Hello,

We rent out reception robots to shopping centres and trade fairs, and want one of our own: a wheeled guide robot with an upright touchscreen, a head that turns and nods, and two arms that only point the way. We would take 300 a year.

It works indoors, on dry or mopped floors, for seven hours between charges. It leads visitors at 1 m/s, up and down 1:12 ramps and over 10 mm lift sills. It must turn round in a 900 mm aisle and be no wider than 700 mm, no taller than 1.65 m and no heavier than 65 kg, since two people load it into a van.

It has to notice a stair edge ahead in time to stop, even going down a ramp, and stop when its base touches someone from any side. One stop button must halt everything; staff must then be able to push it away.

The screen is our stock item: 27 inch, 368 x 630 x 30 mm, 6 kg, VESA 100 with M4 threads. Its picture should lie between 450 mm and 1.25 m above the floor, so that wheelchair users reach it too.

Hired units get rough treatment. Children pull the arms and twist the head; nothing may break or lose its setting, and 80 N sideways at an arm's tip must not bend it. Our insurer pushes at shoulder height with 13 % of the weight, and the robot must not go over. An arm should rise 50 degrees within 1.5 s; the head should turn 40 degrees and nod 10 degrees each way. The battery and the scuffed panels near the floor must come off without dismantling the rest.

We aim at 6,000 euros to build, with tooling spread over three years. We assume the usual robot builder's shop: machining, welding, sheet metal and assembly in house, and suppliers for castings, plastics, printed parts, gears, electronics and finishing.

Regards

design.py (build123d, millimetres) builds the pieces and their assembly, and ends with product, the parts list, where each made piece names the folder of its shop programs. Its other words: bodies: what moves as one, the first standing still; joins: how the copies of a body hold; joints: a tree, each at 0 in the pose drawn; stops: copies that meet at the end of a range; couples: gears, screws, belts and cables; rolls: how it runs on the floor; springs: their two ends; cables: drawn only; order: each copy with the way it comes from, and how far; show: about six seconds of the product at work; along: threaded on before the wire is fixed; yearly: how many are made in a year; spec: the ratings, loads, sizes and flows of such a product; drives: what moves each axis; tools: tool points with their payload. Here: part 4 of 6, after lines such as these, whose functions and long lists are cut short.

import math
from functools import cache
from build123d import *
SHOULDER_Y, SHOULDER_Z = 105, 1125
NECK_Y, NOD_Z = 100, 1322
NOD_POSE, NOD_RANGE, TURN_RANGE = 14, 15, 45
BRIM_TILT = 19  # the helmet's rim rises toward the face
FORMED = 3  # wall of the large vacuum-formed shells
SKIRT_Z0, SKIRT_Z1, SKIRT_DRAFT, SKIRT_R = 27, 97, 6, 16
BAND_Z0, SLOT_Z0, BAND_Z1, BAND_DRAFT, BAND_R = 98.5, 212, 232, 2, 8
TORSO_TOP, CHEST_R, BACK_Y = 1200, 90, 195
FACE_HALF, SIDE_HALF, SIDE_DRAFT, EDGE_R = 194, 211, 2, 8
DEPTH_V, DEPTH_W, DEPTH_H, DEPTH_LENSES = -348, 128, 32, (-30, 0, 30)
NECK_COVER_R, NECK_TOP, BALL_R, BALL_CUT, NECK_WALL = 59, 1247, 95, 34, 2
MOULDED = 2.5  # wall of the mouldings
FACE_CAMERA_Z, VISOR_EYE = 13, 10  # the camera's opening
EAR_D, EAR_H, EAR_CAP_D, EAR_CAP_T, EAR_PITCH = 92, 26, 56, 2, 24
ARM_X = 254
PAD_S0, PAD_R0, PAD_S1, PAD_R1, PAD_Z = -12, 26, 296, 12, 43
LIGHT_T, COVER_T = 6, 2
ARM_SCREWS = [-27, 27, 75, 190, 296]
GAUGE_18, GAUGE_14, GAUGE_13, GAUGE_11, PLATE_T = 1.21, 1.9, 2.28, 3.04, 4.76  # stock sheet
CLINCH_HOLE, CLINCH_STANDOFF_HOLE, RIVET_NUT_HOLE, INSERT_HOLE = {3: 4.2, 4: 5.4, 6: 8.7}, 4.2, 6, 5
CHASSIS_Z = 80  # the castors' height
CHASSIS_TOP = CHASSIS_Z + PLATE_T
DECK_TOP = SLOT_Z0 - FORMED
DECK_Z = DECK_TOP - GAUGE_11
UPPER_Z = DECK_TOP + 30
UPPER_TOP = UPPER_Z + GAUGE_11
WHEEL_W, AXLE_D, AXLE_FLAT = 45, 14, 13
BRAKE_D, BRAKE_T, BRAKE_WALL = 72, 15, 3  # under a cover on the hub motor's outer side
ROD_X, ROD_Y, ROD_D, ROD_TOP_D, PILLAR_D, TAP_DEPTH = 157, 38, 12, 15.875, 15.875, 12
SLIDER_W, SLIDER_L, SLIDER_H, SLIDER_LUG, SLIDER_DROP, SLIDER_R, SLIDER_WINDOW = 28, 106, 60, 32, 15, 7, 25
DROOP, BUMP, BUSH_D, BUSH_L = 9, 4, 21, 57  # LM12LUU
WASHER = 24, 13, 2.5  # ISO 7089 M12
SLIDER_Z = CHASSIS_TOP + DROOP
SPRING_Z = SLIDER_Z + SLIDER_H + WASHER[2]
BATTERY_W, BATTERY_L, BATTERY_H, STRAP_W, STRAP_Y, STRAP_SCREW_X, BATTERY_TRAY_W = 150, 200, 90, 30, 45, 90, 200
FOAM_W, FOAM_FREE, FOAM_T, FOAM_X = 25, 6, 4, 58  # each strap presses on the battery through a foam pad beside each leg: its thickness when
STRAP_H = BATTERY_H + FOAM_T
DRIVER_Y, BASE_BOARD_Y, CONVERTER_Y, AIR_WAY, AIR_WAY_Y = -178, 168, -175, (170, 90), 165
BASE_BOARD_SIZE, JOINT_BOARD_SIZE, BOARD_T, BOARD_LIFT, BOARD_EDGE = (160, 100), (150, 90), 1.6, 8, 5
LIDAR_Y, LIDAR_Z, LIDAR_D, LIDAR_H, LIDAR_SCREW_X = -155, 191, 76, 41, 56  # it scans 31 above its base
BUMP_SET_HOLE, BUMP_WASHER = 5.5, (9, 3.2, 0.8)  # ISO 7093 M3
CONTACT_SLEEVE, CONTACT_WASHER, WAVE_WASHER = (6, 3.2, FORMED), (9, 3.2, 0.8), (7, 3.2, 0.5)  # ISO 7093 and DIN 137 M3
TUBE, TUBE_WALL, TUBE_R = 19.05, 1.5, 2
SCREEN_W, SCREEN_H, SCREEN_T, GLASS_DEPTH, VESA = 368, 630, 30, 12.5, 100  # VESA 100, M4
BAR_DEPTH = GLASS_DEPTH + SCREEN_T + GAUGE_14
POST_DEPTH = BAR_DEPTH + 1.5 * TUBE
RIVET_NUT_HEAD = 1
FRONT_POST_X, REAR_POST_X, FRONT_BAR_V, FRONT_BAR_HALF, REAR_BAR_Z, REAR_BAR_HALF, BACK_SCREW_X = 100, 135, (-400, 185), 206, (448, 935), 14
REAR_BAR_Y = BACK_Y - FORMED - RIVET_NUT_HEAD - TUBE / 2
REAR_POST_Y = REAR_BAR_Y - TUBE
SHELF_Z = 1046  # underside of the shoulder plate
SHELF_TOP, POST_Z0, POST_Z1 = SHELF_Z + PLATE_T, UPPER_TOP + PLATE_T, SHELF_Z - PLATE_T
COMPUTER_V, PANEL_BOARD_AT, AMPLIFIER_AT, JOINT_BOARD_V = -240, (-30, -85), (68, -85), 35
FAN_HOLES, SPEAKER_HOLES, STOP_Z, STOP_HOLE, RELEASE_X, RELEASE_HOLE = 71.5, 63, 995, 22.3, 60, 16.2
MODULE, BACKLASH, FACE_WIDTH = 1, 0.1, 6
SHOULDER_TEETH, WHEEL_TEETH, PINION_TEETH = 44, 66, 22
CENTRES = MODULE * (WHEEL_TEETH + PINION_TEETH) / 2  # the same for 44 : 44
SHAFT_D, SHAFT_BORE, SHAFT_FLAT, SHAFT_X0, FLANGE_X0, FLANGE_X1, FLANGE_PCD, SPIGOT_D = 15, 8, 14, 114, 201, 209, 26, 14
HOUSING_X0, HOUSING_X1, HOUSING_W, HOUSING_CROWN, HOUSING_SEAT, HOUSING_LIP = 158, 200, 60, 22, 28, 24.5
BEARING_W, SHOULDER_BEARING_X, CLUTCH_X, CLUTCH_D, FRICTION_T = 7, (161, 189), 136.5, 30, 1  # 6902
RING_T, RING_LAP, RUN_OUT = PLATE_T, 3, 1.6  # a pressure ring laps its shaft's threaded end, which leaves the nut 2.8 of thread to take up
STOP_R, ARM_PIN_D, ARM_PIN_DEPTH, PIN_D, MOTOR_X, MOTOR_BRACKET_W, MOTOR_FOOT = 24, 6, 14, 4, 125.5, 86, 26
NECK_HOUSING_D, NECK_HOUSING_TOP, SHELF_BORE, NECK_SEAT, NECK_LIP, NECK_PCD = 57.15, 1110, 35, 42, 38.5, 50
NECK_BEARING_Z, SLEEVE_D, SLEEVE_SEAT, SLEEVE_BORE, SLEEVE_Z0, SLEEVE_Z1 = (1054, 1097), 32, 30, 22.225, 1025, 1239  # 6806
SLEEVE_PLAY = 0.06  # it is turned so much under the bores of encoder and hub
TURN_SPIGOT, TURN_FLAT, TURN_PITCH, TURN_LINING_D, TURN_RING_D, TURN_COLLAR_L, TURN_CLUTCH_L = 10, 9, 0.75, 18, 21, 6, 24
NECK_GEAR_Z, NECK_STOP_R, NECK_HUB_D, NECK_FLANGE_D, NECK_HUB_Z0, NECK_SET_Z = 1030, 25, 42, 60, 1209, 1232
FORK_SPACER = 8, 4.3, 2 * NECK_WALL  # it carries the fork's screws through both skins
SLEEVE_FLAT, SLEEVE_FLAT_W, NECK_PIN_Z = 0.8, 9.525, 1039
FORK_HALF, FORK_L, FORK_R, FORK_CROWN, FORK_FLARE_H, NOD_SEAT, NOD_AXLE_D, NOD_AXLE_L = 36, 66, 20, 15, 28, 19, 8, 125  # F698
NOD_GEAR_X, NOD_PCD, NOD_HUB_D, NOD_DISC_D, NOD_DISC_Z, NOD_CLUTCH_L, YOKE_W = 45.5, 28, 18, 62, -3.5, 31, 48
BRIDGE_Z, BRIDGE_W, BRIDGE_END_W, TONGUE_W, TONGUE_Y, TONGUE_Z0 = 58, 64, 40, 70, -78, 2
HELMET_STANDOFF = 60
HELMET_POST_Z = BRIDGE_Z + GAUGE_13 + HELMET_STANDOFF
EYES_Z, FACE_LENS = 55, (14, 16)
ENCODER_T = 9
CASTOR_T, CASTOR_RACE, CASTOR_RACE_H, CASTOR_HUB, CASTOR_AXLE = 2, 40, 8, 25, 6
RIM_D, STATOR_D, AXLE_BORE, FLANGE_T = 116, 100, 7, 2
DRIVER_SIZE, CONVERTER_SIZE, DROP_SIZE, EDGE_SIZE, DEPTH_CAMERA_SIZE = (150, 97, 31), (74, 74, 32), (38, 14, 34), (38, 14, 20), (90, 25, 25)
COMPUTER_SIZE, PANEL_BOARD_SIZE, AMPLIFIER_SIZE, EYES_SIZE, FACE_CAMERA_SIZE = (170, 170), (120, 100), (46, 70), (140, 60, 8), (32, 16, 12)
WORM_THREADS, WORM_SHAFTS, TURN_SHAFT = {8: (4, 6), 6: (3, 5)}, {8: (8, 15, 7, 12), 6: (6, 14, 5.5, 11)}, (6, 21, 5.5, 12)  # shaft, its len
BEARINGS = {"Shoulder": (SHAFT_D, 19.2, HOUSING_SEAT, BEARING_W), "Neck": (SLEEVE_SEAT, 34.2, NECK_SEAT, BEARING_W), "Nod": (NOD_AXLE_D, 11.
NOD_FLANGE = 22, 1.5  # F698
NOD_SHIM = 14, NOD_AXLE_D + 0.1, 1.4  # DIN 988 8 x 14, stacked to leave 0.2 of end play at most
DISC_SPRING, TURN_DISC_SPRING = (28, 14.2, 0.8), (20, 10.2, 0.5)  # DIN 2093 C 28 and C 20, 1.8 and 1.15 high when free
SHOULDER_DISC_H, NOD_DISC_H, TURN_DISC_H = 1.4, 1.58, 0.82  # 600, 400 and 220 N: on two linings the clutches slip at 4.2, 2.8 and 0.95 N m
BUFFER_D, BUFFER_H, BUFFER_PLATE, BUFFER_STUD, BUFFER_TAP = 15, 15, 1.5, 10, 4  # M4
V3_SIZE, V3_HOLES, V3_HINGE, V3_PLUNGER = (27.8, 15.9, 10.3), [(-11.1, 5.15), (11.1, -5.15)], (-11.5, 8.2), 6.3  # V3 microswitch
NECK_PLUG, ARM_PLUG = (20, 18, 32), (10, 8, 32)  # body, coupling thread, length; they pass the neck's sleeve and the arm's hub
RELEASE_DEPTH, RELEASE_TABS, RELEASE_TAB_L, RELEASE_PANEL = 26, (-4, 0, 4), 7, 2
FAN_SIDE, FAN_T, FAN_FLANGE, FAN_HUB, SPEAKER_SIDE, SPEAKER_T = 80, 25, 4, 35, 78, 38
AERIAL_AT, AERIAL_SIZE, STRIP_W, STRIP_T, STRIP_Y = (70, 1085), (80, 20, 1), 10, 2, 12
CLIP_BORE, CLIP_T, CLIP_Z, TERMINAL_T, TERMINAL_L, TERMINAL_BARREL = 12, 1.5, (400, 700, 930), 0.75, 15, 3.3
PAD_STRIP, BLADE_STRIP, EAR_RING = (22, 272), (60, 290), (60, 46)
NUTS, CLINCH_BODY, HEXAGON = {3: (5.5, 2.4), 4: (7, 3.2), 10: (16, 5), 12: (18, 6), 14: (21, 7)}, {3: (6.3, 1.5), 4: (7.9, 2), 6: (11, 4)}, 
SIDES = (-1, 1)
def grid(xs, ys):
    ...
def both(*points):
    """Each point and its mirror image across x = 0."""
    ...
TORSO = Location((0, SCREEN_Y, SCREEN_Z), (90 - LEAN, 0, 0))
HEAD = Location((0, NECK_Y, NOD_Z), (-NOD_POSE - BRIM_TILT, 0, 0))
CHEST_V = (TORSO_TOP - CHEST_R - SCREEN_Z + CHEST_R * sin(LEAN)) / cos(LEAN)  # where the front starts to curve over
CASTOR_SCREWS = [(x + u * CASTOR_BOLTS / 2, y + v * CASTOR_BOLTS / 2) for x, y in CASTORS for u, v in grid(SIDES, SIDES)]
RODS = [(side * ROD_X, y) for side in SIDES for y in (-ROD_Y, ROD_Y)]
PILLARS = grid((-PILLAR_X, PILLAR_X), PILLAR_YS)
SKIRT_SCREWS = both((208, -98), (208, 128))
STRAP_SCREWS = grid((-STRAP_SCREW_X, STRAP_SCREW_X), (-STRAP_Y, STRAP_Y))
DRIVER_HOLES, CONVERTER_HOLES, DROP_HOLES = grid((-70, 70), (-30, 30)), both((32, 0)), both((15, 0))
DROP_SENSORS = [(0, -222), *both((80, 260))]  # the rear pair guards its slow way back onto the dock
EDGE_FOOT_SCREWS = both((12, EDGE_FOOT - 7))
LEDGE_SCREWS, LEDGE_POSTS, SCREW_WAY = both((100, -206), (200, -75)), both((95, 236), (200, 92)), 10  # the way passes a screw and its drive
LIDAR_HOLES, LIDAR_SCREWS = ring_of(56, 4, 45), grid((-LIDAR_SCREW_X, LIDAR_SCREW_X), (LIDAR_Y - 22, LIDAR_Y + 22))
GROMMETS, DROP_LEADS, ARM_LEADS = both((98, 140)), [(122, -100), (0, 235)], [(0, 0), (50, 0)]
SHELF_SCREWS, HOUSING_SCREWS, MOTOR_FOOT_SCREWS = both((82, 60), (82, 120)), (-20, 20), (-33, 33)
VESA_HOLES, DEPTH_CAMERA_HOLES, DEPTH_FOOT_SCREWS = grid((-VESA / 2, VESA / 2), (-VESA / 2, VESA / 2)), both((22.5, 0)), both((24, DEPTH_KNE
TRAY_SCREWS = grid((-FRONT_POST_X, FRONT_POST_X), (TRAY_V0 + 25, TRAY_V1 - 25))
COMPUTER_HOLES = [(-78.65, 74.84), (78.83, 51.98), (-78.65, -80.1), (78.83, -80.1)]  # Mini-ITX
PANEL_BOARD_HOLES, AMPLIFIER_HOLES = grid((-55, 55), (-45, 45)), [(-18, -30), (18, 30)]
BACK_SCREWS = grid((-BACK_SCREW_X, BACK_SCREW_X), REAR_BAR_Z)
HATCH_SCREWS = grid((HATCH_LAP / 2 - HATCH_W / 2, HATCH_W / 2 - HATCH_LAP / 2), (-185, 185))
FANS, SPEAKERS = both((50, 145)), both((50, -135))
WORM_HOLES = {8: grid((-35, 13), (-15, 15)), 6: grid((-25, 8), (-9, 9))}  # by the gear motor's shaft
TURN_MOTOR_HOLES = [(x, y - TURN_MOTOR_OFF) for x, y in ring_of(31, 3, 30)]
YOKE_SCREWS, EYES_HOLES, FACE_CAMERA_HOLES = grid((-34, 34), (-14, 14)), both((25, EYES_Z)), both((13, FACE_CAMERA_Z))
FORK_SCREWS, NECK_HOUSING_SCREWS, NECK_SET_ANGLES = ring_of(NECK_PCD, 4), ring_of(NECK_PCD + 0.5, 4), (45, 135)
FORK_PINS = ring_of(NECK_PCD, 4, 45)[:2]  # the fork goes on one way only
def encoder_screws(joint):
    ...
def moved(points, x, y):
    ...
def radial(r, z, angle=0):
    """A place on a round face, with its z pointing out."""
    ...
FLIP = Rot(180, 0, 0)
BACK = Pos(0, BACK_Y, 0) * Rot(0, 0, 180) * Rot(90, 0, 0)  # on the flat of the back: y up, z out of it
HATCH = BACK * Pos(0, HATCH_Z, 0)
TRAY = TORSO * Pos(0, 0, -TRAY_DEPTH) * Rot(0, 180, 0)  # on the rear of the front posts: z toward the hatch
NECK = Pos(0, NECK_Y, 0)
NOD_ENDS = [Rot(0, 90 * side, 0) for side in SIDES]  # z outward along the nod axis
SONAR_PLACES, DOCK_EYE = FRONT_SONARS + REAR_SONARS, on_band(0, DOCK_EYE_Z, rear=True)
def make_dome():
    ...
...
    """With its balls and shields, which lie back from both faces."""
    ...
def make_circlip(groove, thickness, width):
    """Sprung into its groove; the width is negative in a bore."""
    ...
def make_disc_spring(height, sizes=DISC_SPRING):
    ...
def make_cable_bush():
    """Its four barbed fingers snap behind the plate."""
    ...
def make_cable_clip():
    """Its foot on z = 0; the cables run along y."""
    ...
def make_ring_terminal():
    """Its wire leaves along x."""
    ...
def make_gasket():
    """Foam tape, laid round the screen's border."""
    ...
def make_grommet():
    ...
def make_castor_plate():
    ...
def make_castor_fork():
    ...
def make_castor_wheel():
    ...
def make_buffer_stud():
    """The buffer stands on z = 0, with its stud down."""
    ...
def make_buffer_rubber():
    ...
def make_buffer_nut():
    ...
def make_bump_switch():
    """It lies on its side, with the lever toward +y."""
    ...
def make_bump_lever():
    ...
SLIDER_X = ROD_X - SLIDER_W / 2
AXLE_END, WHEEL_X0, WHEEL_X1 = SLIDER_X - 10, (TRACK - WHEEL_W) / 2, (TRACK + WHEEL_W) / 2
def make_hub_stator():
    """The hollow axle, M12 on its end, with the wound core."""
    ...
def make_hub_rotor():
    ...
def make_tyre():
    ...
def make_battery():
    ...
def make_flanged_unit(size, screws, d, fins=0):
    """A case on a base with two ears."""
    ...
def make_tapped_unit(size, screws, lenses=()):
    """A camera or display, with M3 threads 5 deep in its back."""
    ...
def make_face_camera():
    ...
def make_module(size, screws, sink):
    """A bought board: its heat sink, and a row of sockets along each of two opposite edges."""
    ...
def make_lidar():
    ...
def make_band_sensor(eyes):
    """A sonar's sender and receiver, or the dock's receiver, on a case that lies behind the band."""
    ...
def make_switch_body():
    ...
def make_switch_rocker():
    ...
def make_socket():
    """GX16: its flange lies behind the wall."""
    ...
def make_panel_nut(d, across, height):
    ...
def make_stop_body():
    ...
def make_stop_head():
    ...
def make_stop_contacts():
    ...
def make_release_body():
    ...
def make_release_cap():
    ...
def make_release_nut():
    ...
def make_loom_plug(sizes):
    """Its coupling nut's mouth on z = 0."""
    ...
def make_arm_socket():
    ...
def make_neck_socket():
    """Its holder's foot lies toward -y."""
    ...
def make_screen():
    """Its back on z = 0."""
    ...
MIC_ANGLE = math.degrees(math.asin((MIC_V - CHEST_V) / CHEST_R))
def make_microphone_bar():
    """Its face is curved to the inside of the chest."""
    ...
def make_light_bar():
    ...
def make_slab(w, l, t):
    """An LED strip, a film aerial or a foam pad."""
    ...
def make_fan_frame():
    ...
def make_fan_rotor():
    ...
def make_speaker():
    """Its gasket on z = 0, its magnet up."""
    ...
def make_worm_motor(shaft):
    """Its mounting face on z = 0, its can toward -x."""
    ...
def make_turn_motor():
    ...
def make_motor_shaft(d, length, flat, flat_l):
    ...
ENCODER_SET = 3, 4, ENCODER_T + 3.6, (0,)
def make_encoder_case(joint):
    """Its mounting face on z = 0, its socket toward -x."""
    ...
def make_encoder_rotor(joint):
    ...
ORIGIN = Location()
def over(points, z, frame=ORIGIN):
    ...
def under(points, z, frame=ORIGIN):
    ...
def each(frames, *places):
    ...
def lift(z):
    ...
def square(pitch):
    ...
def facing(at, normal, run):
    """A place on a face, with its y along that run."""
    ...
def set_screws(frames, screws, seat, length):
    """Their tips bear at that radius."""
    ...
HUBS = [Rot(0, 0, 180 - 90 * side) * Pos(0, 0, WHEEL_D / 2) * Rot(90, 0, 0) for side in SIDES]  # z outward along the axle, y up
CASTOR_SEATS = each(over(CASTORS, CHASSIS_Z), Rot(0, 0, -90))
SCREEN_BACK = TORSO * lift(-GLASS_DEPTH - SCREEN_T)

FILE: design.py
BLOCKS = DOME_BLOCKS + FRONT_BLOCKS + COLLAR_BLOCKS + HATCH_BLOCKS
SHAFTS = each(ARMS, lift(-ARM_X))
SHOULDER_MOTORS = [axis * Pos(CENTRES, 0, MOTOR_X) * Rot(0, 0, 90 * side) for axis, side in zip(SHOULDERS, SIDES)]
SHOULDER_DRIVES = each(SHOULDER_MOTORS, Rot(0, 0, 180 / SHOULDER_TEETH))
SHOULDER_PINIONS = each(SHOULDER_DRIVES, lift(CLUTCH_X - MOTOR_X))
SHOULDER_ENCODERS = each(SHOULDERS, lift(HOUSING_X0) * FLIP)
TURN_MOTOR = Pos(0, NECK_Y - CENTRES, SHELF_TOP) * Rot(0, 180, 0)
TURN_CLUTCH = [TURN_MOTOR * Rot(0, 0, 90) * lift(SHELF_TOP - NECK_GEAR_Z - FACE_WIDTH)]
TURN_DISC_SEAT = each(TURN_CLUTCH, lift(TURN_RING_Z + RING_T))
TURN_ENCODER = NECK * lift(NECK_HOUSING_TOP) * Rot(0, 0, -90)
NOD = NECK * lift(NOD_Z)
NOD_DRIVE = NOD * Pos(FORK_HALF, 0, -CENTRES) * Rot(0, 90, 0) * Rot(0, 0, (180 + WHEEL_TEETH * (NOD_POSE + BRIM_TILT)) / PINION_TEETH)
NOD_PINION = NOD_DRIVE * lift(NOD_GEAR_X - FORK_HALF)
NOD_ENCODER = NOD * Pos(-FORK_HALF, 0, 0) * Rot(0, 90, 0) * Rot(0, 0, 180)
NOD_BEARINGS = each([NOD * end for end in NOD_ENDS], lift(FORK_HALF + GAUGE_11 + NOD_FLANGE[1] - BEARINGS["Nod"][3]))
NOD_STOP_SIDE, NOD_CLUTCH = [[HEAD * end * lift(NOD_GEAR_X)] for end in NOD_ENDS]
EAR_SEATS, FACE_PLATE = each([HEAD], *EARS), HEAD * TONGUE
FAN_SEATS, SPEAKER_SEATS = under(FANS, 0, HATCH), under(SPEAKERS, 0, HATCH)
STOP, RELEASE = BACK * Pos(0, STOP_Z), BACK * Pos(RELEASE_X, STOP_Z)
EDGE_BRACKETS = each([lift(UPPER_TOP)], *EDGE_SEATS)
EDGE_SENSORS, DEPTH_CAMERA, SEAM_STRIPS = each(EDGE_BRACKETS, EDGE_FACE), SCREEN_BACK * DEPTH_SEAT, each([TORSO], *SEAMS)
DISC_SEATS, NOD_DISC_SEAT = each(SHAFTS, lift(RING_X[0]) * FLIP), each(NOD_CLUTCH, lift(NOD_RING_Z + RING_T))
NUT_SEATS = each(DISC_SEATS, lift(SHOULDER_DISC_H)) + each(NOD_DISC_SEAT, lift(NOD_DISC_H))
# Each contact's screws clamp bar, sleeve, washer and terminal, metal on metal; the band only lies between bar and washer.
CONTACT_SLEEVES = each(each(CONTACTS, *contact_holes()), lift(-GAUGE_11) * FLIP)
CONTACT_STUDS = each(CONTACT_SLEEVES, lift(CONTACT_SLEEVE[2] + CONTACT_WASHER[2]))
TERMINALS = [CONTACT_STUDS[0] * Rot(0, 0, 90), CONTACT_STUDS[3]]
CONTACT_SPRINGS = each(TERMINALS, lift(TERMINAL_T)) + CONTACT_STUDS[1:3]
ARM_SOCKETS = each(SHAFTS, lift(FLANGE_X1 + 2))
POST_CLIPS = [[facing((side * (REAR_POST_X - TUBE / 2), REAR_POST_Y, z), (-side, 0, 0), (0, 0, 1)) for z in CLIP_Z] for side in SIDES]
DECK_CLIPS = [facing((x, y, DECK_Z), (0, 0, -1), (0, 1, 0)) for x, y in both((115, -60))]
NECK_SOCKET = facing((-25, REAR_BAR_Y - TUBE / 2 - CLIP_T - NECK_PLUG[0] / 2, REAR_BAR_Z[1]), (1, 0, 0), (0, -1, 0))

PLACES = {
    # chassis
    "Chassis plate": [lift(CHASSIS_Z)],
    "Castor nut": over(CASTOR_SCREWS, CHASSIS_TOP),
    **dict.fromkeys(("Castor plate", "Castor fork", "Castor wheel"), CASTOR_SEATS),
    "Castor screw": under(CASTOR_SCREWS, CHASSIS_Z - CASTOR_T),
    "Slider": each(HUBS, lift(SLIDER_X)),
    "Slider bush": over(RODS, SLIDER_Z + SLIDER_H - BUSH_L - 0.1),
    "Spring seat": over(RODS, SLIDER_Z + SLIDER_H),
    "Hub motor brake": each(HUBS, lift(WHEEL_X1 + 0.2)),
    **dict.fromkeys(("Hub motor stator", "Hub motor rotor", "Tyre"), HUBS),
    "Axle washer": each(HUBS, lift(SLIDER_X) * FLIP),

    "Axle nut": each(HUBS, lift(SLIDER_X - WASHER[2]) * FLIP),
    "Axle set screw": each(HUBS, radial(AXLE_FLAT - AXLE_D / 2 + 8, ROD_X, -90)),
    "Wheel spring": over(RODS, SPRING_Z),
    "Guide rod": over(RODS, CHASSIS_TOP),
    "Pillar": over(PILLARS, CHASSIS_TOP),
    "Post screw": under(RODS + PILLARS, CHASSIS_Z),
    "Battery tray": [lift(CHASSIS_TOP)],
    "Battery": [lift(CHASSIS_TOP + GAUGE_18)],
    "Battery strap": over(grid((0,), (-STRAP_Y, STRAP_Y)), CHASSIS_TOP + GAUGE_18),
    "Battery pad": under(grid((-FOAM_X, FOAM_X), (-STRAP_Y, STRAP_Y)), CHASSIS_TOP + GAUGE_18 + STRAP_H),
    "Strap screw": over(STRAP_SCREWS, CHASSIS_TOP + 2 * GAUGE_18),
    "Wheel driver": [Pos(0, DRIVER_Y, CHASSIS_TOP)],
    "Driver screw": over(moved(DRIVER_HOLES, 0, DRIVER_Y), CHASSIS_TOP + FLANGE_T),
    "Drop sensor": under(DROP_SENSORS, CHASSIS_Z),
    "Drop sensor screw": under([p for at in DROP_SENSORS for p in moved(DROP_HOLES, *at)], CHASSIS_Z - FLANGE_T),
    "Skirt standoff": under(SKIRT_SCREWS, CHASSIS_Z),
    **dict.fromkeys(("Buffer stud", "Buffer rubber", "Buffer nut"), under(SKIRT_SCREWS, SKIRT_Z0 + FORMED + BUFFER_H)),
    "Bump switch": each([lift(CHASSIS_TOP)], *BUMP_SEATS),
    "Bump switch lever": each([lift(CHASSIS_TOP)], *each(BUMP_SEATS, V3_PIVOT * V3_FREE.inverse())),
    "Bump switch screw": over(BUMP_SCREWS, CHASSIS_TOP + V3_SIZE[2]),
    "Bump switch washer": under(BUMP_CLAMPS, CHASSIS_Z),
    "Bump switch nut": under(BUMP_CLAMPS, CHASSIS_Z - BUMP_WASHER[2]),
    "Skirt": [ORIGIN],
    "Skirt screw": under(SKIRT_SCREWS, SKIRT_Z0),
    # decks and base shells
    "Lidar deck": [lift(DECK_Z)],
    "Deck nut": under(LEDGE_SCREWS, DECK_Z) + over(LIDAR_SCREWS, DECK_TOP),
    "Lidar bracket": [Pos(0, LIDAR_Y, LIDAR_Z)],
    "Lidar": [Pos(0, LIDAR_Y, LIDAR_Z)],
    "Lidar screw": under(moved(LIDAR_HOLES, 0, LIDAR_Y), LIDAR_Z - GAUGE_18),
    "Lidar bracket screw": under(LIDAR_SCREWS, DECK_Z - GAUGE_18),
    "Chassis bush": over(DROP_LEADS, CHASSIS_TOP),
    "Grommet": over(GROMMETS, DECK_Z + GAUGE_11 / 2) + over(GROMMETS, UPPER_Z + GAUGE_11 / 2),
    "Deck standoff": over(RODS + PILLARS, DECK_TOP),
    "Ledge standoff": under(LEDGE_POSTS, BAND_Z1 - FORMED),
    "Ledge nut": over(LEDGE_POSTS, BAND_Z1),
    "Sensor band": [ORIGIN],
    "Band screw": over(LEDGE_SCREWS, SLOT_Z0) + under(LEDGE_POSTS, DECK_Z),
    "Ultrasonic sensor": SONAR_PLACES,
    "Dock receiver": [DOCK_EYE],
    "Charging contact": CONTACTS,
    "Contact screw": each(CONTACTS, *contact_holes()),
    "Contact sleeve": CONTACT_SLEEVES,
    "Contact washer": each(CONTACT_SLEEVES, lift(CONTACT_SLEEVE[2])),
    "Contact spring washer": CONTACT_SPRINGS,
    "Contact nut": each(CONTACT_SPRINGS, lift(WAVE_WASHER[2])),
    "Contact terminal": TERMINALS,
    **dict.fromkeys(("Main switch", "Main switch rocker"), [SWITCH]),
    "Charge socket": [SOCKET * lift(-FORMED - 0.04)],
    "Charge socket nut": [SOCKET],
    "Upper deck": [lift(UPPER_Z)],
    "Converter nut": under(moved(CONVERTER_HOLES, 0, CONVERTER_Y), UPPER_Z),
    "Converter": [Pos(0, CONVERTER_Y, UPPER_TOP)],
    "Converter screw": over(moved(CONVERTER_HOLES, 0, CONVERTER_Y), UPPER_TOP + FLANGE_T),
    "Board standoff": over(BASE_BOARD_HOLES, UPPER_TOP),
    "Base board": [Pos(0, BASE_BOARD_Y, UPPER_TOP + BOARD_LIFT)],
    "Base board screw": over(BASE_BOARD_HOLES, UPPER_TOP + BOARD_LIFT + BOARD_T),
    "Edge bracket": EDGE_BRACKETS,
    "Edge bracket screw": each(EDGE_BRACKETS, *over(EDGE_FOOT_SCREWS, GAUGE_14)),
    "Edge sensor": EDGE_SENSORS,
    "Edge sensor screw": each(EDGE_SENSORS, *over(DROP_HOLES, FLANGE_T)),
    "Dome": [ORIGIN],
    "Fixing block": BLOCKS,
    "Block insert": each(BLOCKS, BLOCK_MOUTH),
    "Dome screw": each(DOME_BLOCKS, BLOCK_MOUTH * lift(GAUGE_11)),
    # frame and what it carries
    "Frame foot": [lift(POST_Z0) * Rot(0, 180, 0), lift(UPPER_TOP)],
    "Front post": each(over(both((FRONT_POST_X, 0)), -POST_DEPTH, TORSO), Rot(-90, 0, 0)),
    "Rear post": over(both((REAR_POST_X, REAR_POST_Y)), POST_Z0),
    "Frame cap": [lift(SHELF_Z) * Rot(0, 180, 0), lift(POST_Z1)],
    "Front bar": each(over(grid((0,), FRONT_BAR_V), -BAR_DEPTH - TUBE / 2, TORSO), Rot(0, 90, 0)),
    "Rear bar": [Pos(0, REAR_BAR_Y, z) * Rot(0, 90, 0) for z in REAR_BAR_Z],
    "Screen plate": [SCREEN_BACK],
    "Rivet nut": over(BACK_SCREWS, -FORMED - RIVET_NUT_HEAD, BACK) + over(TRAY_SCREWS, -RIVET_NUT_HEAD, TRAY),
    "Cable clip": [*POST_CLIPS[0], *POST_CLIPS[1], *DECK_CLIPS],
    "Neck socket": [NECK_SOCKET],
    "Neck plug": [NECK_SOCKET * lift(0.5)],
    "Frame screw": over(RODS + PILLARS, POST_Z0),
    "Touchscreen": [SCREEN_BACK],
    "Screen screw": under(VESA_HOLES, -GAUGE_14, SCREEN_BACK),
    "Screen gasket": [TORSO * lift(-GLASS_DEPTH)],
    "Depth bracket": [SCREEN_BACK],
    "Depth bracket screw": over(DEPTH_FOOT_SCREWS, GAUGE_18, SCREEN_BACK),
    "Depth camera": [DEPTH_CAMERA],
    "Depth camera screw": under(DEPTH_CAMERA_HOLES, -GAUGE_18, DEPTH_CAMERA),
    "Electronics tray": [TRAY],
    "Tray standoff": over(TRAY_STANDOFFS, 0, TRAY),
    "Navigation computer": [TRAY * Pos(0, COMPUTER_V, BOARD_LIFT)],
    "Interface board": [TRAY * Pos(*PANEL_BOARD_AT, BOARD_LIFT)],
    "Amplifier": [TRAY * Pos(*AMPLIFIER_AT, BOARD_LIFT)],
    "Joint board": [TRAY * Pos(0, JOINT_BOARD_V, BOARD_LIFT)],
    "Module screw": over(TRAY_STANDOFFS, BOARD_LIFT + BOARD_T, TRAY),
    "Tray screw": over(TRAY_SCREWS, GAUGE_18, TRAY),
    # shoulders
    "Shoulder plate": [lift(SHELF_Z)],
    "Shoulder plate screw": over(SHELF_SCREWS, SHELF_TOP),
    "Shoulder housing": SHOULDERS,
    "Housing screw": under(both(*[(HOUSING_MID, SHOULDER_Y + y) for y in HOUSING_SCREWS]), SHELF_Z),
    **dict.fromkeys(("Shoulder bearing outer", "Shoulder bearing inner"), each(SHOULDERS, *map(lift, SHOULDER_BEARING_X))),
    "Shoulder spacer": SHAFTS,
    "Shoulder circlip": each(SHOULDERS, lift(SHOULDER_BEARING_X[1] + BEARING_W)),
    "Shoulder stop pin": over(HOUSING_STOPS[::3], HOUSING_X1 - ARM_PIN_DEPTH, SHOULDERS[0]) + over(HOUSING_STOPS[1:3], HOUSING_X1 - ARM_PIN_DEPTH, SHOULDERS[1]),
    **dict.fromkeys(("Shoulder encoder", "Shoulder encoder rotor"), SHOULDER_ENCODERS),
    "Shoulder encoder screw": each(SHOULDER_ENCODERS, *over(encoder_screws("Shoulder"), ENCODER_T)),
    "Shoulder shaft": SHAFTS,
    "Flange pin": each(SHAFTS, FLANGE_PIN * lift(-10)),
    "Pressure ring": each(SHAFTS, *map(lift, RING_X)) + each(NOD_CLUTCH, lift(NOD_RING_Z)),
    "Friction washer": each(each(SHAFTS, lift(CLUTCH_X)) + NOD_CLUTCH, lift(-FRICTION_T), lift(FACE_WIDTH)),
    "Clutch gear": each(SHOULDERS, lift(CLUTCH_X)),
    "Disc spring": DISC_SEATS,
    "Nod disc spring": NOD_DISC_SEAT,
    "Clutch nut": each(NUT_SEATS, ORIGIN, lift(NUTS[14][1])),  # the second locks the first
    "Motor bracket": SHOULDERS,
    "Motor bracket screw": over(both(*[(MOTOR_SCREW_X, SHOULDER_Y + y) for y in MOTOR_FOOT_SCREWS]), SHELF_TOP + GAUGE_11),
    "Shoulder motor": SHOULDER_MOTORS,
    "Shoulder motor shaft": SHOULDER_DRIVES,
    "Shoulder motor screw": each(SHOULDER_MOTORS, *over(WORM_HOLES[8], GAUGE_11)),
    "Shoulder pinion": SHOULDER_PINIONS,
    "Shoulder set screw": set_screws(SHOULDER_PINIONS, SHOULDER_PINION_SET, 3, 6),
    # arms
    **dict.fromkeys(("Arm hub", "Arm spine", "Arm shell", "Arm root", "Arm diffuser"), ARMS),
    "Arm socket": ARM_SOCKETS,
    "Arm plug": each(ARM_SOCKETS, lift(2.5)),
    "Arm bush": each(ARMS, *over(ARM_LEADS, SPINE_T)),
    "Arm hub screw": each(ARMS, *over(FLANGE_SCREWS, SPINE_T)),
    "Arm shell screw": each(ARMS, *under(grid(ARM_SCREWS, (0,)), -MOULDED)),
    "Blade light strip": each(ARMS, Pos(sum(BLADE_STRIP) / 2, STRIP_Y) * FLIP),
    "Pad light strip": each(ARMS, Pos(sum(PAD_STRIP) / 2, 0, PAD_Z)),
    "Arm light plate": each(ARMS, lift(PAD_Z)),
    "Light plate screw": each(ARMS, *over(grid(LIGHT_SCREWS, (0,)), PAD_Z + LIGHT_T)),
    "Arm cover": each(ARMS, lift(PAD_Z + LIGHT_T)),
    # neck
    **dict.fromkeys(("Neck housing", "Neck spacer", "Neck hub"), [NECK]),
    "Neck sleeve": [NECK * Rot(0, 0, NECK_SET_ANGLES[0])],
    "Neck housing screw": under(NECK_HOUSING_SCREWS, SHELF_Z, NECK),
    **dict.fromkeys(("Neck bearing outer", "Neck bearing inner"), each([NECK], *map(lift, NECK_BEARING_Z))),
    "Neck bore circlip": [NECK * lift(NECK_BEARING_Z[1] + BEARING_W)],
    "Neck gear": [NECK * lift(NECK_GEAR_Z)],
    "Neck gear set screw": set_screws([NECK * lift(NECK_GEAR_Z)], NECK_GEAR_SET, SLEEVE_FLATS[0][0], 5),
    "Neck shaft circlip": [NECK * lift(NECK_GEAR_Z) * FLIP],
    "Neck stop pin": over(NECK_STOPS, NECK_PIN_Z, NECK),
    "Neck gear pin": over([(0, NECK_STOP_R)], NECK_GEAR_Z, NECK),
    **dict.fromkeys(("Turn encoder", "Turn encoder rotor"), [TURN_ENCODER]),
    "Turn encoder screw": over(encoder_screws("Turn"), ENCODER_T, TURN_ENCODER),
    "Encoder set screw": set_screws([TURN_ENCODER], ENCODER_SET, (SLEEVE_D - SLEEVE_PLAY) / 2, 4) + set_screws([NOD_ENCODER], ENCODER_SET, NOD_AXLE_D / 2, 4),
    "Turn motor": [TURN_MOTOR],
    "Turn motor shaft": [TURN_MOTOR * Rot(0, 0, 90)],
    "Turn motor screw": over(TURN_MOTOR_HOLES, PLATE_T, TURN_MOTOR),
    **dict.fromkeys(("Turn clutch hub", "Turn pinion"), TURN_CLUTCH),
    "Turn friction washer": each(TURN_CLUTCH, lift(-FRICTION_T), lift(FACE_WIDTH)),
    "Turn pressure ring": each(TURN_CLUTCH, lift(TURN_RING_Z)),
    "Turn disc spring": TURN_DISC_SEAT,
    "Turn clutch nut": each(TURN_DISC_SEAT, lift(TURN_DISC_H), lift(TURN_DISC_H + NUTS[10][1])),
    "Head pinion": [NOD_PINION],
    "Pinion set screw": set_screws(TURN_CLUTCH, TURN_CLUTCH_SET, 2.5, 4) + set_screws([NOD_PINION], HEAD_PINION_SET, 2.5, 4),
    "Neck set screw": set_screws([NECK], NECK_HUB_SET, SLEEVE_FLATS[1][0], 6),
    "Neck cover": [NECK * lift(NECK_TOP)],
    **dict.fromkeys(("Neck ball", "Neck fork"), [NOD]),
    "Fork spacer": over(FORK_SCREWS, NECK_HUB_TOP, NECK),
    "Fork pin": over(FORK_PINS, NECK_HUB_TOP - 5, NECK),
    "Fork nut": over(FORK_SCREWS, FORK_Z + GAUGE_11, NOD),
    "Fork screw": under(FORK_SCREWS, SLEEVE_Z1, NECK),
    # head
    **dict.fromkeys(("Nod bearing outer", "Nod bearing inner"), NOD_BEARINGS),
    **dict.fromkeys(("Nod encoder", "Nod encoder rotor"), [NOD_ENCODER]),
    "Nod encoder screw": under(encoder_screws("Nod"), -GAUGE_11, NOD_ENCODER),
    "Nod motor": [NOD * NOD_MOTOR],
    "Nod motor shaft": [NOD_DRIVE],
    "Nod motor screw": over(WORM_HOLES[6], GAUGE_11, NOD * NOD_MOTOR),
    "Nod axle": [HEAD * NOD_ENDS[1] * lift(-NOD_AXLE_L / 2)],
    "Nod hub": NOD_STOP_SIDE,
    "Nod shim": each(NOD_CLUTCH, lift(NOD_DISC_Z) * FLIP),
    **dict.fromkeys(("Nod clutch hub", "Nod gear"), NOD_CLUTCH),
    "Nod stop pin": each(NOD_STOP_SIDE, *over(NOD_STOPS, FORK_HALF - NOD_GEAR_X)),
    "Nod hub screw": each(NOD_STOP_SIDE, *over(NOD_SCREWS, NOD_RING_Z)),
    "Nod set screw": set_screws(NOD_STOP_SIDE, NOD_SET, NOD_AXLE_D / 2, 5),
    **dict.fromkeys(("Head yoke", "Head bridge", "Helmet", "Crown cap", "Face shell", "Visor"), [HEAD]),
    "Yoke nut": under(YOKE_SCREWS, BRIDGE_Z - GAUGE_13, HEAD),
    "Yoke screw": over(YOKE_SCREWS, BRIDGE_Z + GAUGE_13, HEAD),
    "Eye display": [FACE_PLATE * Pos(0, EYES_Z)],
    "Face camera": [FACE_PLATE * Pos(0, FACE_CAMERA_Z)],
    "Face screw": under(EYES_HOLES + FACE_CAMERA_HOLES, -GAUGE_13, FACE_PLATE),
    **dict.fromkeys(("Helmet insert", "Helmet standoff"), under(HELMET_POSTS, HELMET_POST_Z, HEAD)),
    "Helmet screw": under(HELMET_POSTS, BRIDGE_Z, HEAD),
    "Ear nut": each(EAR_SEATS, *under(EAR_SCREWS, -MOULDED - GAUGE_13)),
    **dict.fromkeys(("Ear light ring", "Ear pod"), EAR_SEATS),
    "Ear screw": each(EAR_SEATS, *over(EAR_SCREWS, MOULDED)),
    "Ear cap": each(EAR_SEATS, lift(EAR_H - EAR_CAP_T)),
    # torso shells
    **dict.fromkeys(("Torso front", "Torso back"), [TORSO]),
    "Right rail": [TORSO * Pos(-FACE_HALF, 0)],
    "Left rail": [TORSO * Pos(FACE_HALF, 0)],
    "Light bar": each([TORSO], *GLOW_SEATS),
    "Depth window": [TORSO * Pos(0, DEPTH_V, -FORMED - WINDOW_T)],
    "Microphone bar": [TORSO * Pos(0, CHEST_V, -CHEST_R) * Rot(-MIC_ANGLE, 0, 0) * lift(CHEST_R - FORMED)],
    "Front screw": each(FRONT_BLOCKS, BLOCK_MOUTH * lift(TUBE_WALL)),
    "Back screw": over(BACK_SCREWS, 0, BACK),
    "Seam strip": SEAM_STRIPS,
    "Seam nut": each(each(SEAM_STRIPS, *SEAM_SCREWS), lift(-GAUGE_18) * FLIP),
    "Seam screw": each(each(SEAM_STRIPS, *SEAM_SCREWS), lift(FORMED)),
    **dict.fromkeys(("Release button", "Release button cap"), [RELEASE]),
    "Release button nut": [RELEASE * lift(RELEASE_PANEL - FORMED)],
    "Aerial": under(both(AERIAL_AT), -FORMED, BACK),
    **dict.fromkeys(("Stop button", "Stop button head", "Stop button contacts"), [STOP]),
    "Stop button nut": [STOP * lift(-FORMED) * FLIP],
    "Hatch": [HATCH],
    "Hatch screw": over(HATCH_SCREWS, FORMED, HATCH),
    **dict.fromkeys(("Fan", "Fan rotor"), FAN_SEATS),
    "Fan screw": each(FAN_SEATS, *under(square(FAN_HOLES), -FORMED)),
    "Fan nut": [seat * Pos(x, y, FAN_FLANGE) * Rot(0, 0, math.degrees(math.atan2(y, x))) for seat in FAN_SEATS for x, y in square(FAN_HOLES)],
    "Speaker": SPEAKER_SEATS,
    "Speaker screw": each(SPEAKER_SEATS, *under(square(SPEAKER_HOLES), -FORMED)),
    "Speaker nut": each(SPEAKER_SEATS, *over(square(SPEAKER_HOLES), 4)),
    "Collar": [ORIGIN],
    "Collar screw": over(COLLAR_SCREWS, TORSO_TOP + MOULDED),
}

# Screws in metal threads, set screws and nuts go in with medium threadlocker, except where they clamp ABS or PC, which it would craze.
SCREWS = {
    "Castor screw": ("ISO7380", 6, 12), "Axle set screw": ("ISO4026", 6, 8), "Post screw": ("ISO4762", 6, 12), "Strap screw": ("ISO7380", 4, 8),
    "Driver screw": ("ISO7380", 4, 6), "Base board screw": ("ISO7380", 3, 6), "Drop sensor screw": ("ISO7380", 3, 5), "Skirt screw": ("ISO7380", 4, 6),
    "Lidar screw": ("ISO7380", 3, 5), "Lidar bracket screw": ("ISO7380", 4, 8), "Band screw": ("ISO7380", 4, 10), "Contact screw": ("ISO10642", 3, 12),
    "Converter screw": ("ISO7380", 4, 8), "Dome screw": ("ISO7380", 4, 10), "Frame screw": ("ISO4762", 6, 16), "Screen screw": ("ISO7380", 4, 8),
    "Depth camera screw": ("ISO7380", 3, 5), "Module screw": ("ISO7380", 3, 6), "Tray screw": ("ISO7380", 4, 12), "Shoulder plate screw": ("ISO4762", 4, 10),
    "Housing screw": ("ISO4762", 5, 16), "Shoulder encoder screw": ("ISO7380", 3, 16), "Motor bracket screw": ("ISO4762", 4, 8), "Shoulder motor screw": ("ISO7380", 4, 8),
    "Shoulder set screw": ("ISO4026", 4, 6), "Arm hub screw": ("ISO4762", 4, 55), "Arm shell screw": ("TAPPING", 2.9, 19), "Light plate screw": ("WOOD", 3, 16),
    "Neck housing screw": ("ISO7380", 3, 12), "Neck gear set screw": ("ISO4026", 4, 5), "Turn encoder screw": ("ISO7380", 3, 16), "Turn motor screw": ("ISO7380", 3, 8),
    "Pinion set screw": ("ISO4026", 3, 4), "Encoder set screw": ("ISO4026", 3, 4), "Neck set screw": ("ISO4026", 5, 6), "Fork screw": ("ISO4762", 4, 16), "Nod encoder screw": ("ISO7380", 3, 10),
    "Nod motor screw": ("ISO7380", 3, 6), "Nod hub screw": ("ISO7380", 3, 8), "Nod set screw": ("ISO4026", 4, 5), "Yoke screw": ("ISO7380", 3, 6),
    "Face screw": ("ISO7380", 3, 6), "Helmet screw": ("ISO7380", 4, 8), "Ear screw": ("ISO7380", 3, 10), "Front screw": ("ISO4762", 4, 10),
    "Back screw": ("ISO7380", 4, 16), "Hatch screw": ("ISO7380", 4, 12), "Fan screw": ("ISO7380", 4, 12), "Speaker screw": ("ISO7380", 3, 10), "Collar screw": ("ISO7380", 4, 12),
    "Edge bracket screw": ("ISO7380", 3, 5), "Edge sensor screw": ("ISO7380", 3, 5), "Depth bracket screw": ("ISO7380", 3, 5), "Seam screw": ("ISO7380", 4, 8),
    "Bump switch screw": ("ISO7380", 3, 20),
}
STANDOFFS = {"Board standoff": (3, BOARD_LIFT), "Skirt standoff": (4, CHASSIS_Z - SKIRT_Z0 - FORMED - BUFFER_H), "Ledge standoff": (4, 20), "Helmet standoff": (4, HELMET_STANDOFF), "Deck standoff": (6, 30)}
CLINCH_NUTS = {"Castor nut": 6, "Deck nut": 4, "Converter nut": 4, "Fork nut": 4, "Yoke nut": 3, "Ear nut": 3, "Seam nut": 4}
PINS = {"Shoulder stop pin": (ARM_PIN_D, 20), "Flange pin": (ARM_PIN_D, 20), "Neck stop pin": (PIN_D, 20), "Neck gear pin": (PIN_D, 12), "Nod stop pin": (PIN_D, 16), "Fork pin": (PIN_D, 12)}


def placed(name, piece=None):
    return [place * (piece or make_screw(*SCREWS[name])) for place in PLACES[name]]


if __name__ == "__main__":
    assembly = Compound(children=[
        *placed("Chassis plate", make_chassis_plate()),  # Chassis plate
        *placed("Castor nut", make_clinch_nut(CLINCH_NUTS["Castor nut"])),  # Castor nut
        *placed("Castor plate", make_castor_plate()),  # Castor plate
        *placed("Castor fork", make_castor_fork()),  # Castor fork
        *placed("Castor wheel", make_castor_wheel()),  # Castor wheel
        *placed("Castor screw"),  # Castor screw
        *placed("Slider", make_slider()),  # Slider
        *placed("Slider bush", make_ring(BUSH_D, ROD_D, BUSH_L)),  # Slider bush
        *placed("Spring seat", make_ring(*WASHER)),  # Spring seat
        *placed("Hub motor stator", make_hub_stator()),  # Hub motor stator
        *placed("Hub motor rotor", make_hub_rotor()),  # Hub motor rotor
        *placed("Hub motor brake", make_ring(BRAKE_D, 17, BRAKE_T)),  # Hub motor brake
        *placed("Tyre", make_tyre()),  # Tyre
        *placed("Axle washer", make_ring(*WASHER)),  # Axle washer
        *placed("Axle nut", make_nut(12)),  # Axle nut
        *placed("Axle set screw"),  # Axle set screw
        *placed("Wheel spring", make_spring()),  # Wheel spring
        *placed("Guide rod", make_guide_rod()),  # Guide rod
        *placed("Pillar", make_pillar()),  # Pillar
        *placed("Post screw"),  # Post screw
        *placed("Battery tray", make_battery_tray()),  # Battery tray
        *placed("Battery", make_battery()),  # Battery
        *placed("Battery strap", make_battery_strap()),  # Battery strap
        *placed("Battery pad", make_slab(FOAM_W, FOAM_W, FOAM_T)),  # Battery pad
        *placed("Strap screw"),  # Strap screw
        *placed("Wheel driver", make_flanged_unit(DRIVER_SIZE, DRIVER_HOLES, 4, fins=15)),  # Wheel driver
        *placed("Driver screw"),  # Driver screw
        *placed("Board standoff", make_standoff(*STANDOFFS["Board standoff"])),  # Board standoff
        *placed("Base board", make_base_board()),  # Base board
        *placed("Base board screw"),  # Base board screw
        *placed("Drop sensor", make_flanged_unit(DROP_SIZE, DROP_HOLES, 3)),  # Drop sensor
        *placed("Drop sensor screw"),  # Drop sensor screw
        *placed("Skirt standoff", make_standoff(*STANDOFFS["Skirt standoff"])),  # Skirt standoff
        *placed("Buffer stud", make_buffer_stud()),  # Buffer stud
        *placed("Buffer rubber", make_buffer_rubber()),  # Buffer rubber
        *placed("Buffer nut", make_buffer_nut()),  # Buffer nut
        *placed("Bump switch", make_bump_switch()),  # Bump switch
        *placed("Bump switch lever", make_bump_lever()),  # Bump switch lever
        *placed("Bump switch screw"),  # Bump switch screw
        *placed("Bump switch washer", make_ring(*BUMP_WASHER)),  # Bump switch washer
        *placed("Bump switch nut", make_nut(3)),  # Bump switch nut

        *placed("Skirt", make_skirt()),  # Skirt
        *placed("Skirt screw"),  # Skirt screw
        *placed("Lidar deck", make_lidar_deck()),  # Lidar deck
        *placed("Deck nut", make_clinch_nut(CLINCH_NUTS["Deck nut"])),  # Deck nut
        *placed("Lidar bracket", make_lidar_bracket()),  # Lidar bracket
        *placed("Lidar", make_lidar()),  # Lidar
        *placed("Lidar screw"),  # Lidar screw
        *placed("Lidar bracket screw"),  # Lidar bracket screw
        *placed("Chassis bush", make_cable_bush()),  # Chassis bush
        *placed("Grommet", make_grommet()),  # Grommet
        *placed("Deck standoff", make_standoff(*STANDOFFS["Deck standoff"])),  # Deck standoff
        *placed("Ledge standoff", make_standoff(*STANDOFFS["Ledge standoff"])),  # Ledge standoff
        *placed("Ledge nut", make_nut(4)),  # Ledge nut
        *placed("Sensor band", make_band()),  # Sensor band
        *placed("Band screw"),  # Band screw
        *placed("Ultrasonic sensor", make_band_sensor(2)),  # Ultrasonic sensor
        *placed("Dock receiver", make_band_sensor(1)),  # Dock receiver
        *placed("Charging contact", make_contact()),  # Charging contact
        *placed("Contact screw"),  # Contact screw
        *placed("Contact sleeve", make_ring(*CONTACT_SLEEVE)),  # Contact sleeve
        *placed("Contact washer", make_ring(*CONTACT_WASHER)),  # Contact washer
        *placed("Contact spring washer", make_ring(*WAVE_WASHER)),  # Contact spring washer
        *placed("Contact nut", make_nut(3)),  # Contact nut
        *placed("Contact terminal", make_ring_terminal()),  # Contact terminal
        *placed("Main switch", make_switch_body()),  # Main switch
        *placed("Main switch rocker", make_switch_rocker()),  # Main switch rocker
        *placed("Charge socket", make_socket()),  # Charge socket
        *placed("Charge socket nut", make_panel_nut(16, 18, 2)),  # Charge socket nut
        *placed("Upper deck", make_upper_deck()),  # Upper deck
        *placed("Converter nut", make_clinch_nut(CLINCH_NUTS["Converter nut"])),  # Converter nut
        *placed("Converter", make_flanged_unit(CONVERTER_SIZE, CONVERTER_HOLES, 4, fins=6)),  # Converter
        *placed("Converter screw"),  # Converter screw
        *placed("Edge bracket", make_edge_bracket()),  # Edge bracket
        *placed("Edge bracket screw"),  # Edge bracket screw
        *placed("Edge sensor", make_flanged_unit(EDGE_SIZE, DROP_HOLES, 3)),  # Edge sensor
        *placed("Edge sensor screw"),  # Edge sensor screw
        *placed("Dome", make_dome()),  # Dome
        *placed("Fixing block", make_fixing_block()),  # Fixing block
        *placed("Block insert", make_insert()),  # Block insert
        *placed("Dome screw"),  # Dome screw
        *placed("Frame foot", make_frame_foot()),  # Frame foot
        *placed("Front post", make_front_post()),  # Front post
        *placed("Rear post", make_rear_post()),  # Rear post
        *placed("Frame cap", make_frame_cap()),  # Frame cap
        *placed("Front bar", make_front_bar()),  # Front bar
        *placed("Rear bar", make_rear_bar()),  # Rear bar
        *placed("Screen plate", make_screen_plate()),  # Screen plate
        *placed("Rivet nut", make_rivet_nut()),  # Rivet nut
        *placed("Cable clip", make_cable_clip()),  # Cable clip
        *placed("Neck socket", make_neck_socket()),  # Neck socket
        *placed("Neck plug", make_loom_plug(NECK_PLUG)),  # Neck plug
        *placed("Frame screw"),  # Frame screw
        *placed("Touchscreen", make_screen()),  # Touchscreen
        *placed("Screen screw"),  # Screen screw
        *placed("Screen gasket", make_gasket()),  # Screen gasket
        *placed("Depth bracket", make_depth_bracket()),  # Depth bracket
        *placed("Depth bracket screw"),  # Depth bracket screw
        *placed("Depth camera", make_tapped_unit(DEPTH_CAMERA_SIZE, DEPTH_CAMERA_HOLES, DEPTH_LENSES)),  # Depth camera
        *placed("Depth camera screw"),  # Depth camera screw
        *placed("Electronics tray", make_electronics_tray()),  # Electronics tray
        *placed("Tray standoff", make_ring(CLINCH_STANDOFF_HOLE, 3, BOARD_LIFT)),  # Tray standoff
        *placed("Navigation computer", make_module(COMPUTER_SIZE, COMPUTER_HOLES, 90)),  # Navigation computer
        *placed("Interface board", make_module(PANEL_BOARD_SIZE, PANEL_BOARD_HOLES, 42)),  # Interface board
        *placed("Amplifier", make_module(AMPLIFIER_SIZE, AMPLIFIER_HOLES, 24)),  # Amplifier
        *placed("Joint board", make_joint_board()),  # Joint board
        *placed("Module screw"),  # Module screw
        *placed("Tray screw"),  # Tray screw
        *placed("Shoulder plate", make_shoulder_plate()),  # Shoulder plate
        *placed("Shoulder plate screw"),  # Shoulder plate screw
        *placed("Shoulder housing", make_shoulder_housing()),  # Shoulder housing
        *placed("Housing screw"),  # Housing screw
        *placed("Shoulder bearing outer", make_outer_ring("Shoulder")),  # Shoulder bearing outer
        *placed("Shoulder bearing inner", make_inner_ring("Shoulder")),  # Shoulder bearing inner
        *placed("Shoulder spacer", make_shoulder_spacer()),  # Shoulder spacer
        *placed("Shoulder circlip", make_circlip(HOUSING_GROOVE[0], 1.2, -2.9)),  # Shoulder circlip
        *placed("Shoulder stop pin", make_pin(*PINS["Shoulder stop pin"])),  # Shoulder stop pin
        *placed("Shoulder encoder", make_encoder_case("Shoulder")),  # Shoulder encoder
        *placed("Shoulder encoder rotor", make_encoder_rotor("Shoulder")),  # Shoulder encoder rotor
        *placed("Shoulder encoder screw"),  # Shoulder encoder screw
        *placed("Shoulder shaft", make_shoulder_shaft()),  # Shoulder shaft
        *placed("Flange pin", make_pin(*PINS["Flange pin"])),  # Flange pin
        *placed("Pressure ring", make_pressure_ring()),  # Pressure ring
        *placed("Friction washer", make_ring(CLUTCH_D, SHAFT_D + 0.3, FRICTION_T)),  # Friction washer
        *placed("Clutch gear", make_clutch_gear()),  # Clutch gear
        *placed("Disc spring", make_disc_spring(SHOULDER_DISC_H)),  # Disc spring
        *placed("Nod disc spring", make_disc_spring(NOD_DISC_H)),  # Nod disc spring
        *placed("Clutch nut", make_nut(14)),  # Clutch nut
        *placed("Motor bracket", make_motor_bracket()),  # Motor bracket
        *placed("Motor bracket screw"),  # Motor bracket screw
        *placed("Shoulder motor", make_worm_motor(8)),  # Shoulder motor
        *placed("Shoulder motor shaft", make_motor_shaft(*WORM_SHAFTS[8])),  # Shoulder motor shaft
        *placed("Shoulder motor screw"),  # Shoulder motor screw
        *placed("Shoulder pinion", make_shoulder_pinion()),  # Shoulder pinion
        *placed("Shoulder set screw"),  # Shoulder set screw
        *placed("Arm hub", make_arm_hub()),  # Arm hub
        *placed("Arm spine", make_arm_spine()),  # Arm spine
        *placed("Arm shell", make_arm_shell()),  # Arm shell
        *placed("Arm root", make_arm_root()),  # Arm root
        *placed("Arm diffuser", make_arm_diffuser()),  # Arm diffuser
        *placed("Arm socket", make_arm_socket()),  # Arm socket
        *placed("Arm plug", make_loom_plug(ARM_PLUG)),  # Arm plug
        *placed("Arm bush", make_cable_bush()),  # Arm bush
        *placed("Arm hub screw"),  # Arm hub screw
        *placed("Arm shell screw"),  # Arm shell screw
        *placed("Blade light strip", make_slab(BLADE_STRIP[1] - BLADE_STRIP[0], STRIP_W, STRIP_T)),  # Blade light strip
        *placed("Pad light strip", make_slab(PAD_STRIP[1] - PAD_STRIP[0], STRIP_W, STRIP_T)),  # Pad light strip
        *placed("Arm light plate", make_arm_light_plate()),  # Arm light plate
        *placed("Light plate screw"),  # Light plate screw
        *placed("Arm cover", make_arm_cover()),  # Arm cover
        *placed("Neck housing", make_neck_housing()),  # Neck housing
        *placed("Neck spacer", make_neck_spacer()),  # Neck spacer
        *placed("Neck hub", make_neck_hub()),  # Neck hub
        *placed("Neck sleeve", make_neck_sleeve()),  # Neck sleeve
        *placed("Neck housing screw"),  # Neck housing screw
        *placed("Neck bearing outer", make_outer_ring("Neck")),  # Neck bearing outer
        *placed("Neck bearing inner", make_inner_ring("Neck")),  # Neck bearing inner
        *placed("Neck bore circlip", make_circlip(NECK_GROOVE[0], 1.75, -4.1)),  # Neck bore circlip
        *placed("Neck gear", make_neck_gear()),  # Neck gear
        *placed("Neck gear set screw"),  # Neck gear set screw
        *placed("Neck shaft circlip", make_circlip(SLEEVE_GROOVE[0], 1.5, 3.5)),  # Neck shaft circlip
        *placed("Neck stop pin", make_pin(*PINS["Neck stop pin"])),  # Neck stop pin
        *placed("Neck gear pin", make_pin(*PINS["Neck gear pin"])),  # Neck gear pin
        *placed("Turn encoder", make_encoder_case("Turn")),  # Turn encoder
        *placed("Turn encoder rotor", make_encoder_rotor("Turn")),  # Turn encoder rotor
        *placed("Turn encoder screw"),  # Turn encoder screw
        *placed("Encoder set screw"),  # Encoder set screw
        *placed("Turn motor", make_turn_motor()),  # Turn motor
        *placed("Turn motor shaft", make_motor_shaft(*TURN_SHAFT)),  # Turn motor shaft
        *placed("Turn motor screw"),  # Turn motor screw
        *placed("Turn clutch hub", make_turn_clutch_hub()),  # Turn clutch hub
        *placed("Turn pinion", make_turn_pinion()),  # Turn pinion
        *placed("Turn friction washer", make_ring(TURN_LINING_D, TURN_SPIGOT + 0.3, FRICTION_T)),  # Turn friction washer
        *placed("Turn pressure ring", make_turn_pressure_ring()),  # Turn pressure ring
        *placed("Turn disc spring", make_disc_spring(TURN_DISC_H, TURN_DISC_SPRING)),  # Turn disc spring
        *placed("Turn clutch nut", make_nut(TURN_SPIGOT)),  # Turn clutch nut
        *placed("Head pinion", make_head_pinion()),  # Head pinion
        *placed("Pinion set screw"),  # Pinion set screw
        *placed("Neck set screw"),  # Neck set screw
        *placed("Neck cover", make_neck_cover()),  # Neck cover
        *placed("Neck ball", make_neck_ball()),  # Neck ball
        *placed("Neck fork", make_neck_fork()),  # Neck fork
        *placed("Fork spacer", make_ring(*FORK_SPACER)),  # Fork spacer
        *placed("Fork pin", make_pin(*PINS["Fork pin"])),  # Fork pin
        *placed("Fork nut", make_clinch_nut(CLINCH_NUTS["Fork nut"])),  # Fork nut
        *placed("Fork screw"),  # Fork screw
        *placed("Nod bearing outer", make_outer_ring("Nod")),  # Nod bearing outer
        *placed("Nod bearing inner", make_inner_ring("Nod")),  # Nod bearing inner
        *placed("Nod encoder", make_encoder_case("Nod")),  # Nod encoder
        *placed("Nod encoder rotor", make_encoder_rotor("Nod")),  # Nod encoder rotor
        *placed("Nod encoder screw"),  # Nod encoder screw
        *placed("Nod motor", make_worm_motor(6)),  # Nod motor
        *placed("Nod motor shaft", make_motor_shaft(*WORM_SHAFTS[6])),  # Nod motor shaft
        *placed("Nod motor screw"),  # Nod motor screw
        *placed("Nod axle", make_pin(NOD_AXLE_D, NOD_AXLE_L)),  # Nod axle
        *placed("Nod hub", make_nod_hub()),  # Nod hub
        *placed("Nod shim", make_ring(*NOD_SHIM)),  # Nod shim
        *placed("Nod clutch hub", make_nod_clutch_hub()),  # Nod clutch hub
        *placed("Nod gear", make_nod_gear()),  # Nod gear
        *placed("Nod stop pin", make_pin(*PINS["Nod stop pin"])),  # Nod stop pin
        *placed("Nod hub screw"),  # Nod hub screw
        *placed("Nod set screw"),  # Nod set screw
        *placed("Head yoke", make_head_yoke()),  # Head yoke
        *placed("Head bridge", make_head_bridge()),  # Head bridge
        *placed("Helmet", make_helmet()),  # Helmet
        *placed("Crown cap", make_crown_cap()),  # Crown cap
        *placed("Face shell", make_face_shell()),  # Face shell
        *placed("Visor", make_visor()),  # Visor
        *placed("Yoke nut", make_clinch_nut(CLINCH_NUTS["Yoke nut"])),  # Yoke nut
        *placed("Yoke screw"),  # Yoke screw
        *placed("Eye display", make_tapped_unit(EYES_SIZE, EYES_HOLES)),  # Eye display
        *placed("Face camera", make_face_camera()),  # Face camera
        *placed("Face screw"),  # Face screw
        *placed("Helmet insert", make_insert()),  # Helmet insert
        *placed("Helmet standoff", make_standoff(*STANDOFFS["Helmet standoff"])),  # Helmet standoff
        *placed("Helmet screw"),  # Helmet screw
        *placed("Ear nut", make_clinch_nut(CLINCH_NUTS["Ear nut"])),  # Ear nut
        *placed("Ear light ring", make_ring(*EAR_RING, STRIP_T)),  # Ear light ring
        *placed("Ear pod", make_ear()),  # Ear pod
        *placed("Ear screw"),  # Ear screw
        *placed("Ear cap", make_ear_cap()),  # Ear cap
        *placed("Torso front", make_torso_front()),  # Torso front
        *placed("Torso back", make_torso_back()),  # Torso back
        *placed("Right rail", make_right_rail()),  # Right rail
        *placed("Left rail", make_left_rail()),  # Left rail
        *placed("Light bar", make_light_bar()),  # Light bar
        *placed("Depth window", make_depth_window()),  # Depth window
        *placed("Microphone bar", make_microphone_bar()),  # Microphone bar
        *placed("Front screw"),  # Front screw
        *placed("Back screw"),  # Back screw
        *placed("Seam strip", make_seam_strip()),  # Seam strip
        *placed("Seam nut", make_clinch_nut(CLINCH_NUTS["Seam nut"])),  # Seam nut
        *placed("Seam screw"),  # Seam screw
        *placed("Release button", make_release_body()),  # Release button
        *placed("Release button cap", make_release_cap()),  # Release button cap
        *placed("Release button nut", make_release_nut()),  # Release button nut
        *placed("Aerial", make_slab(*AERIAL_SIZE)),  # Aerial
        *placed("Stop button", make_stop_body()),  # Stop button
        *placed("Stop button head", make_stop_head()),  # Stop button head
        *placed("Stop button contacts", make_stop_contacts()),  # Stop button contacts
        *placed("Stop button nut", make_panel_nut(22, 27, 6)),  # Stop button nut
        *placed("Hatch", make_hatch()),  # Hatch
        *placed("Hatch screw"),  # Hatch screw
        *placed("Fan", make_fan_frame()),  # Fan
        *placed("Fan rotor", make_fan_rotor()),  # Fan rotor
        *placed("Fan screw"),  # Fan screw
        *placed("Fan nut", make_nut(4)),  # Fan nut
        *placed("Speaker", make_speaker()),  # Speaker
        *placed("Speaker screw"),  # Speaker screw
        *placed("Speaker nut", make_nut(3)),  # Speaker nut
        *placed("Collar", make_collar()),  # Collar
        *placed("Collar screw"),  # Collar screw
    ])


# ================================================================ the product
CLUTCH_STACK, NOD_SIDE = {"Pressure ring": 2, "Friction washer": 2, "Clutch nut": 2}, 2  # copies in a clutch; the nod has one ring
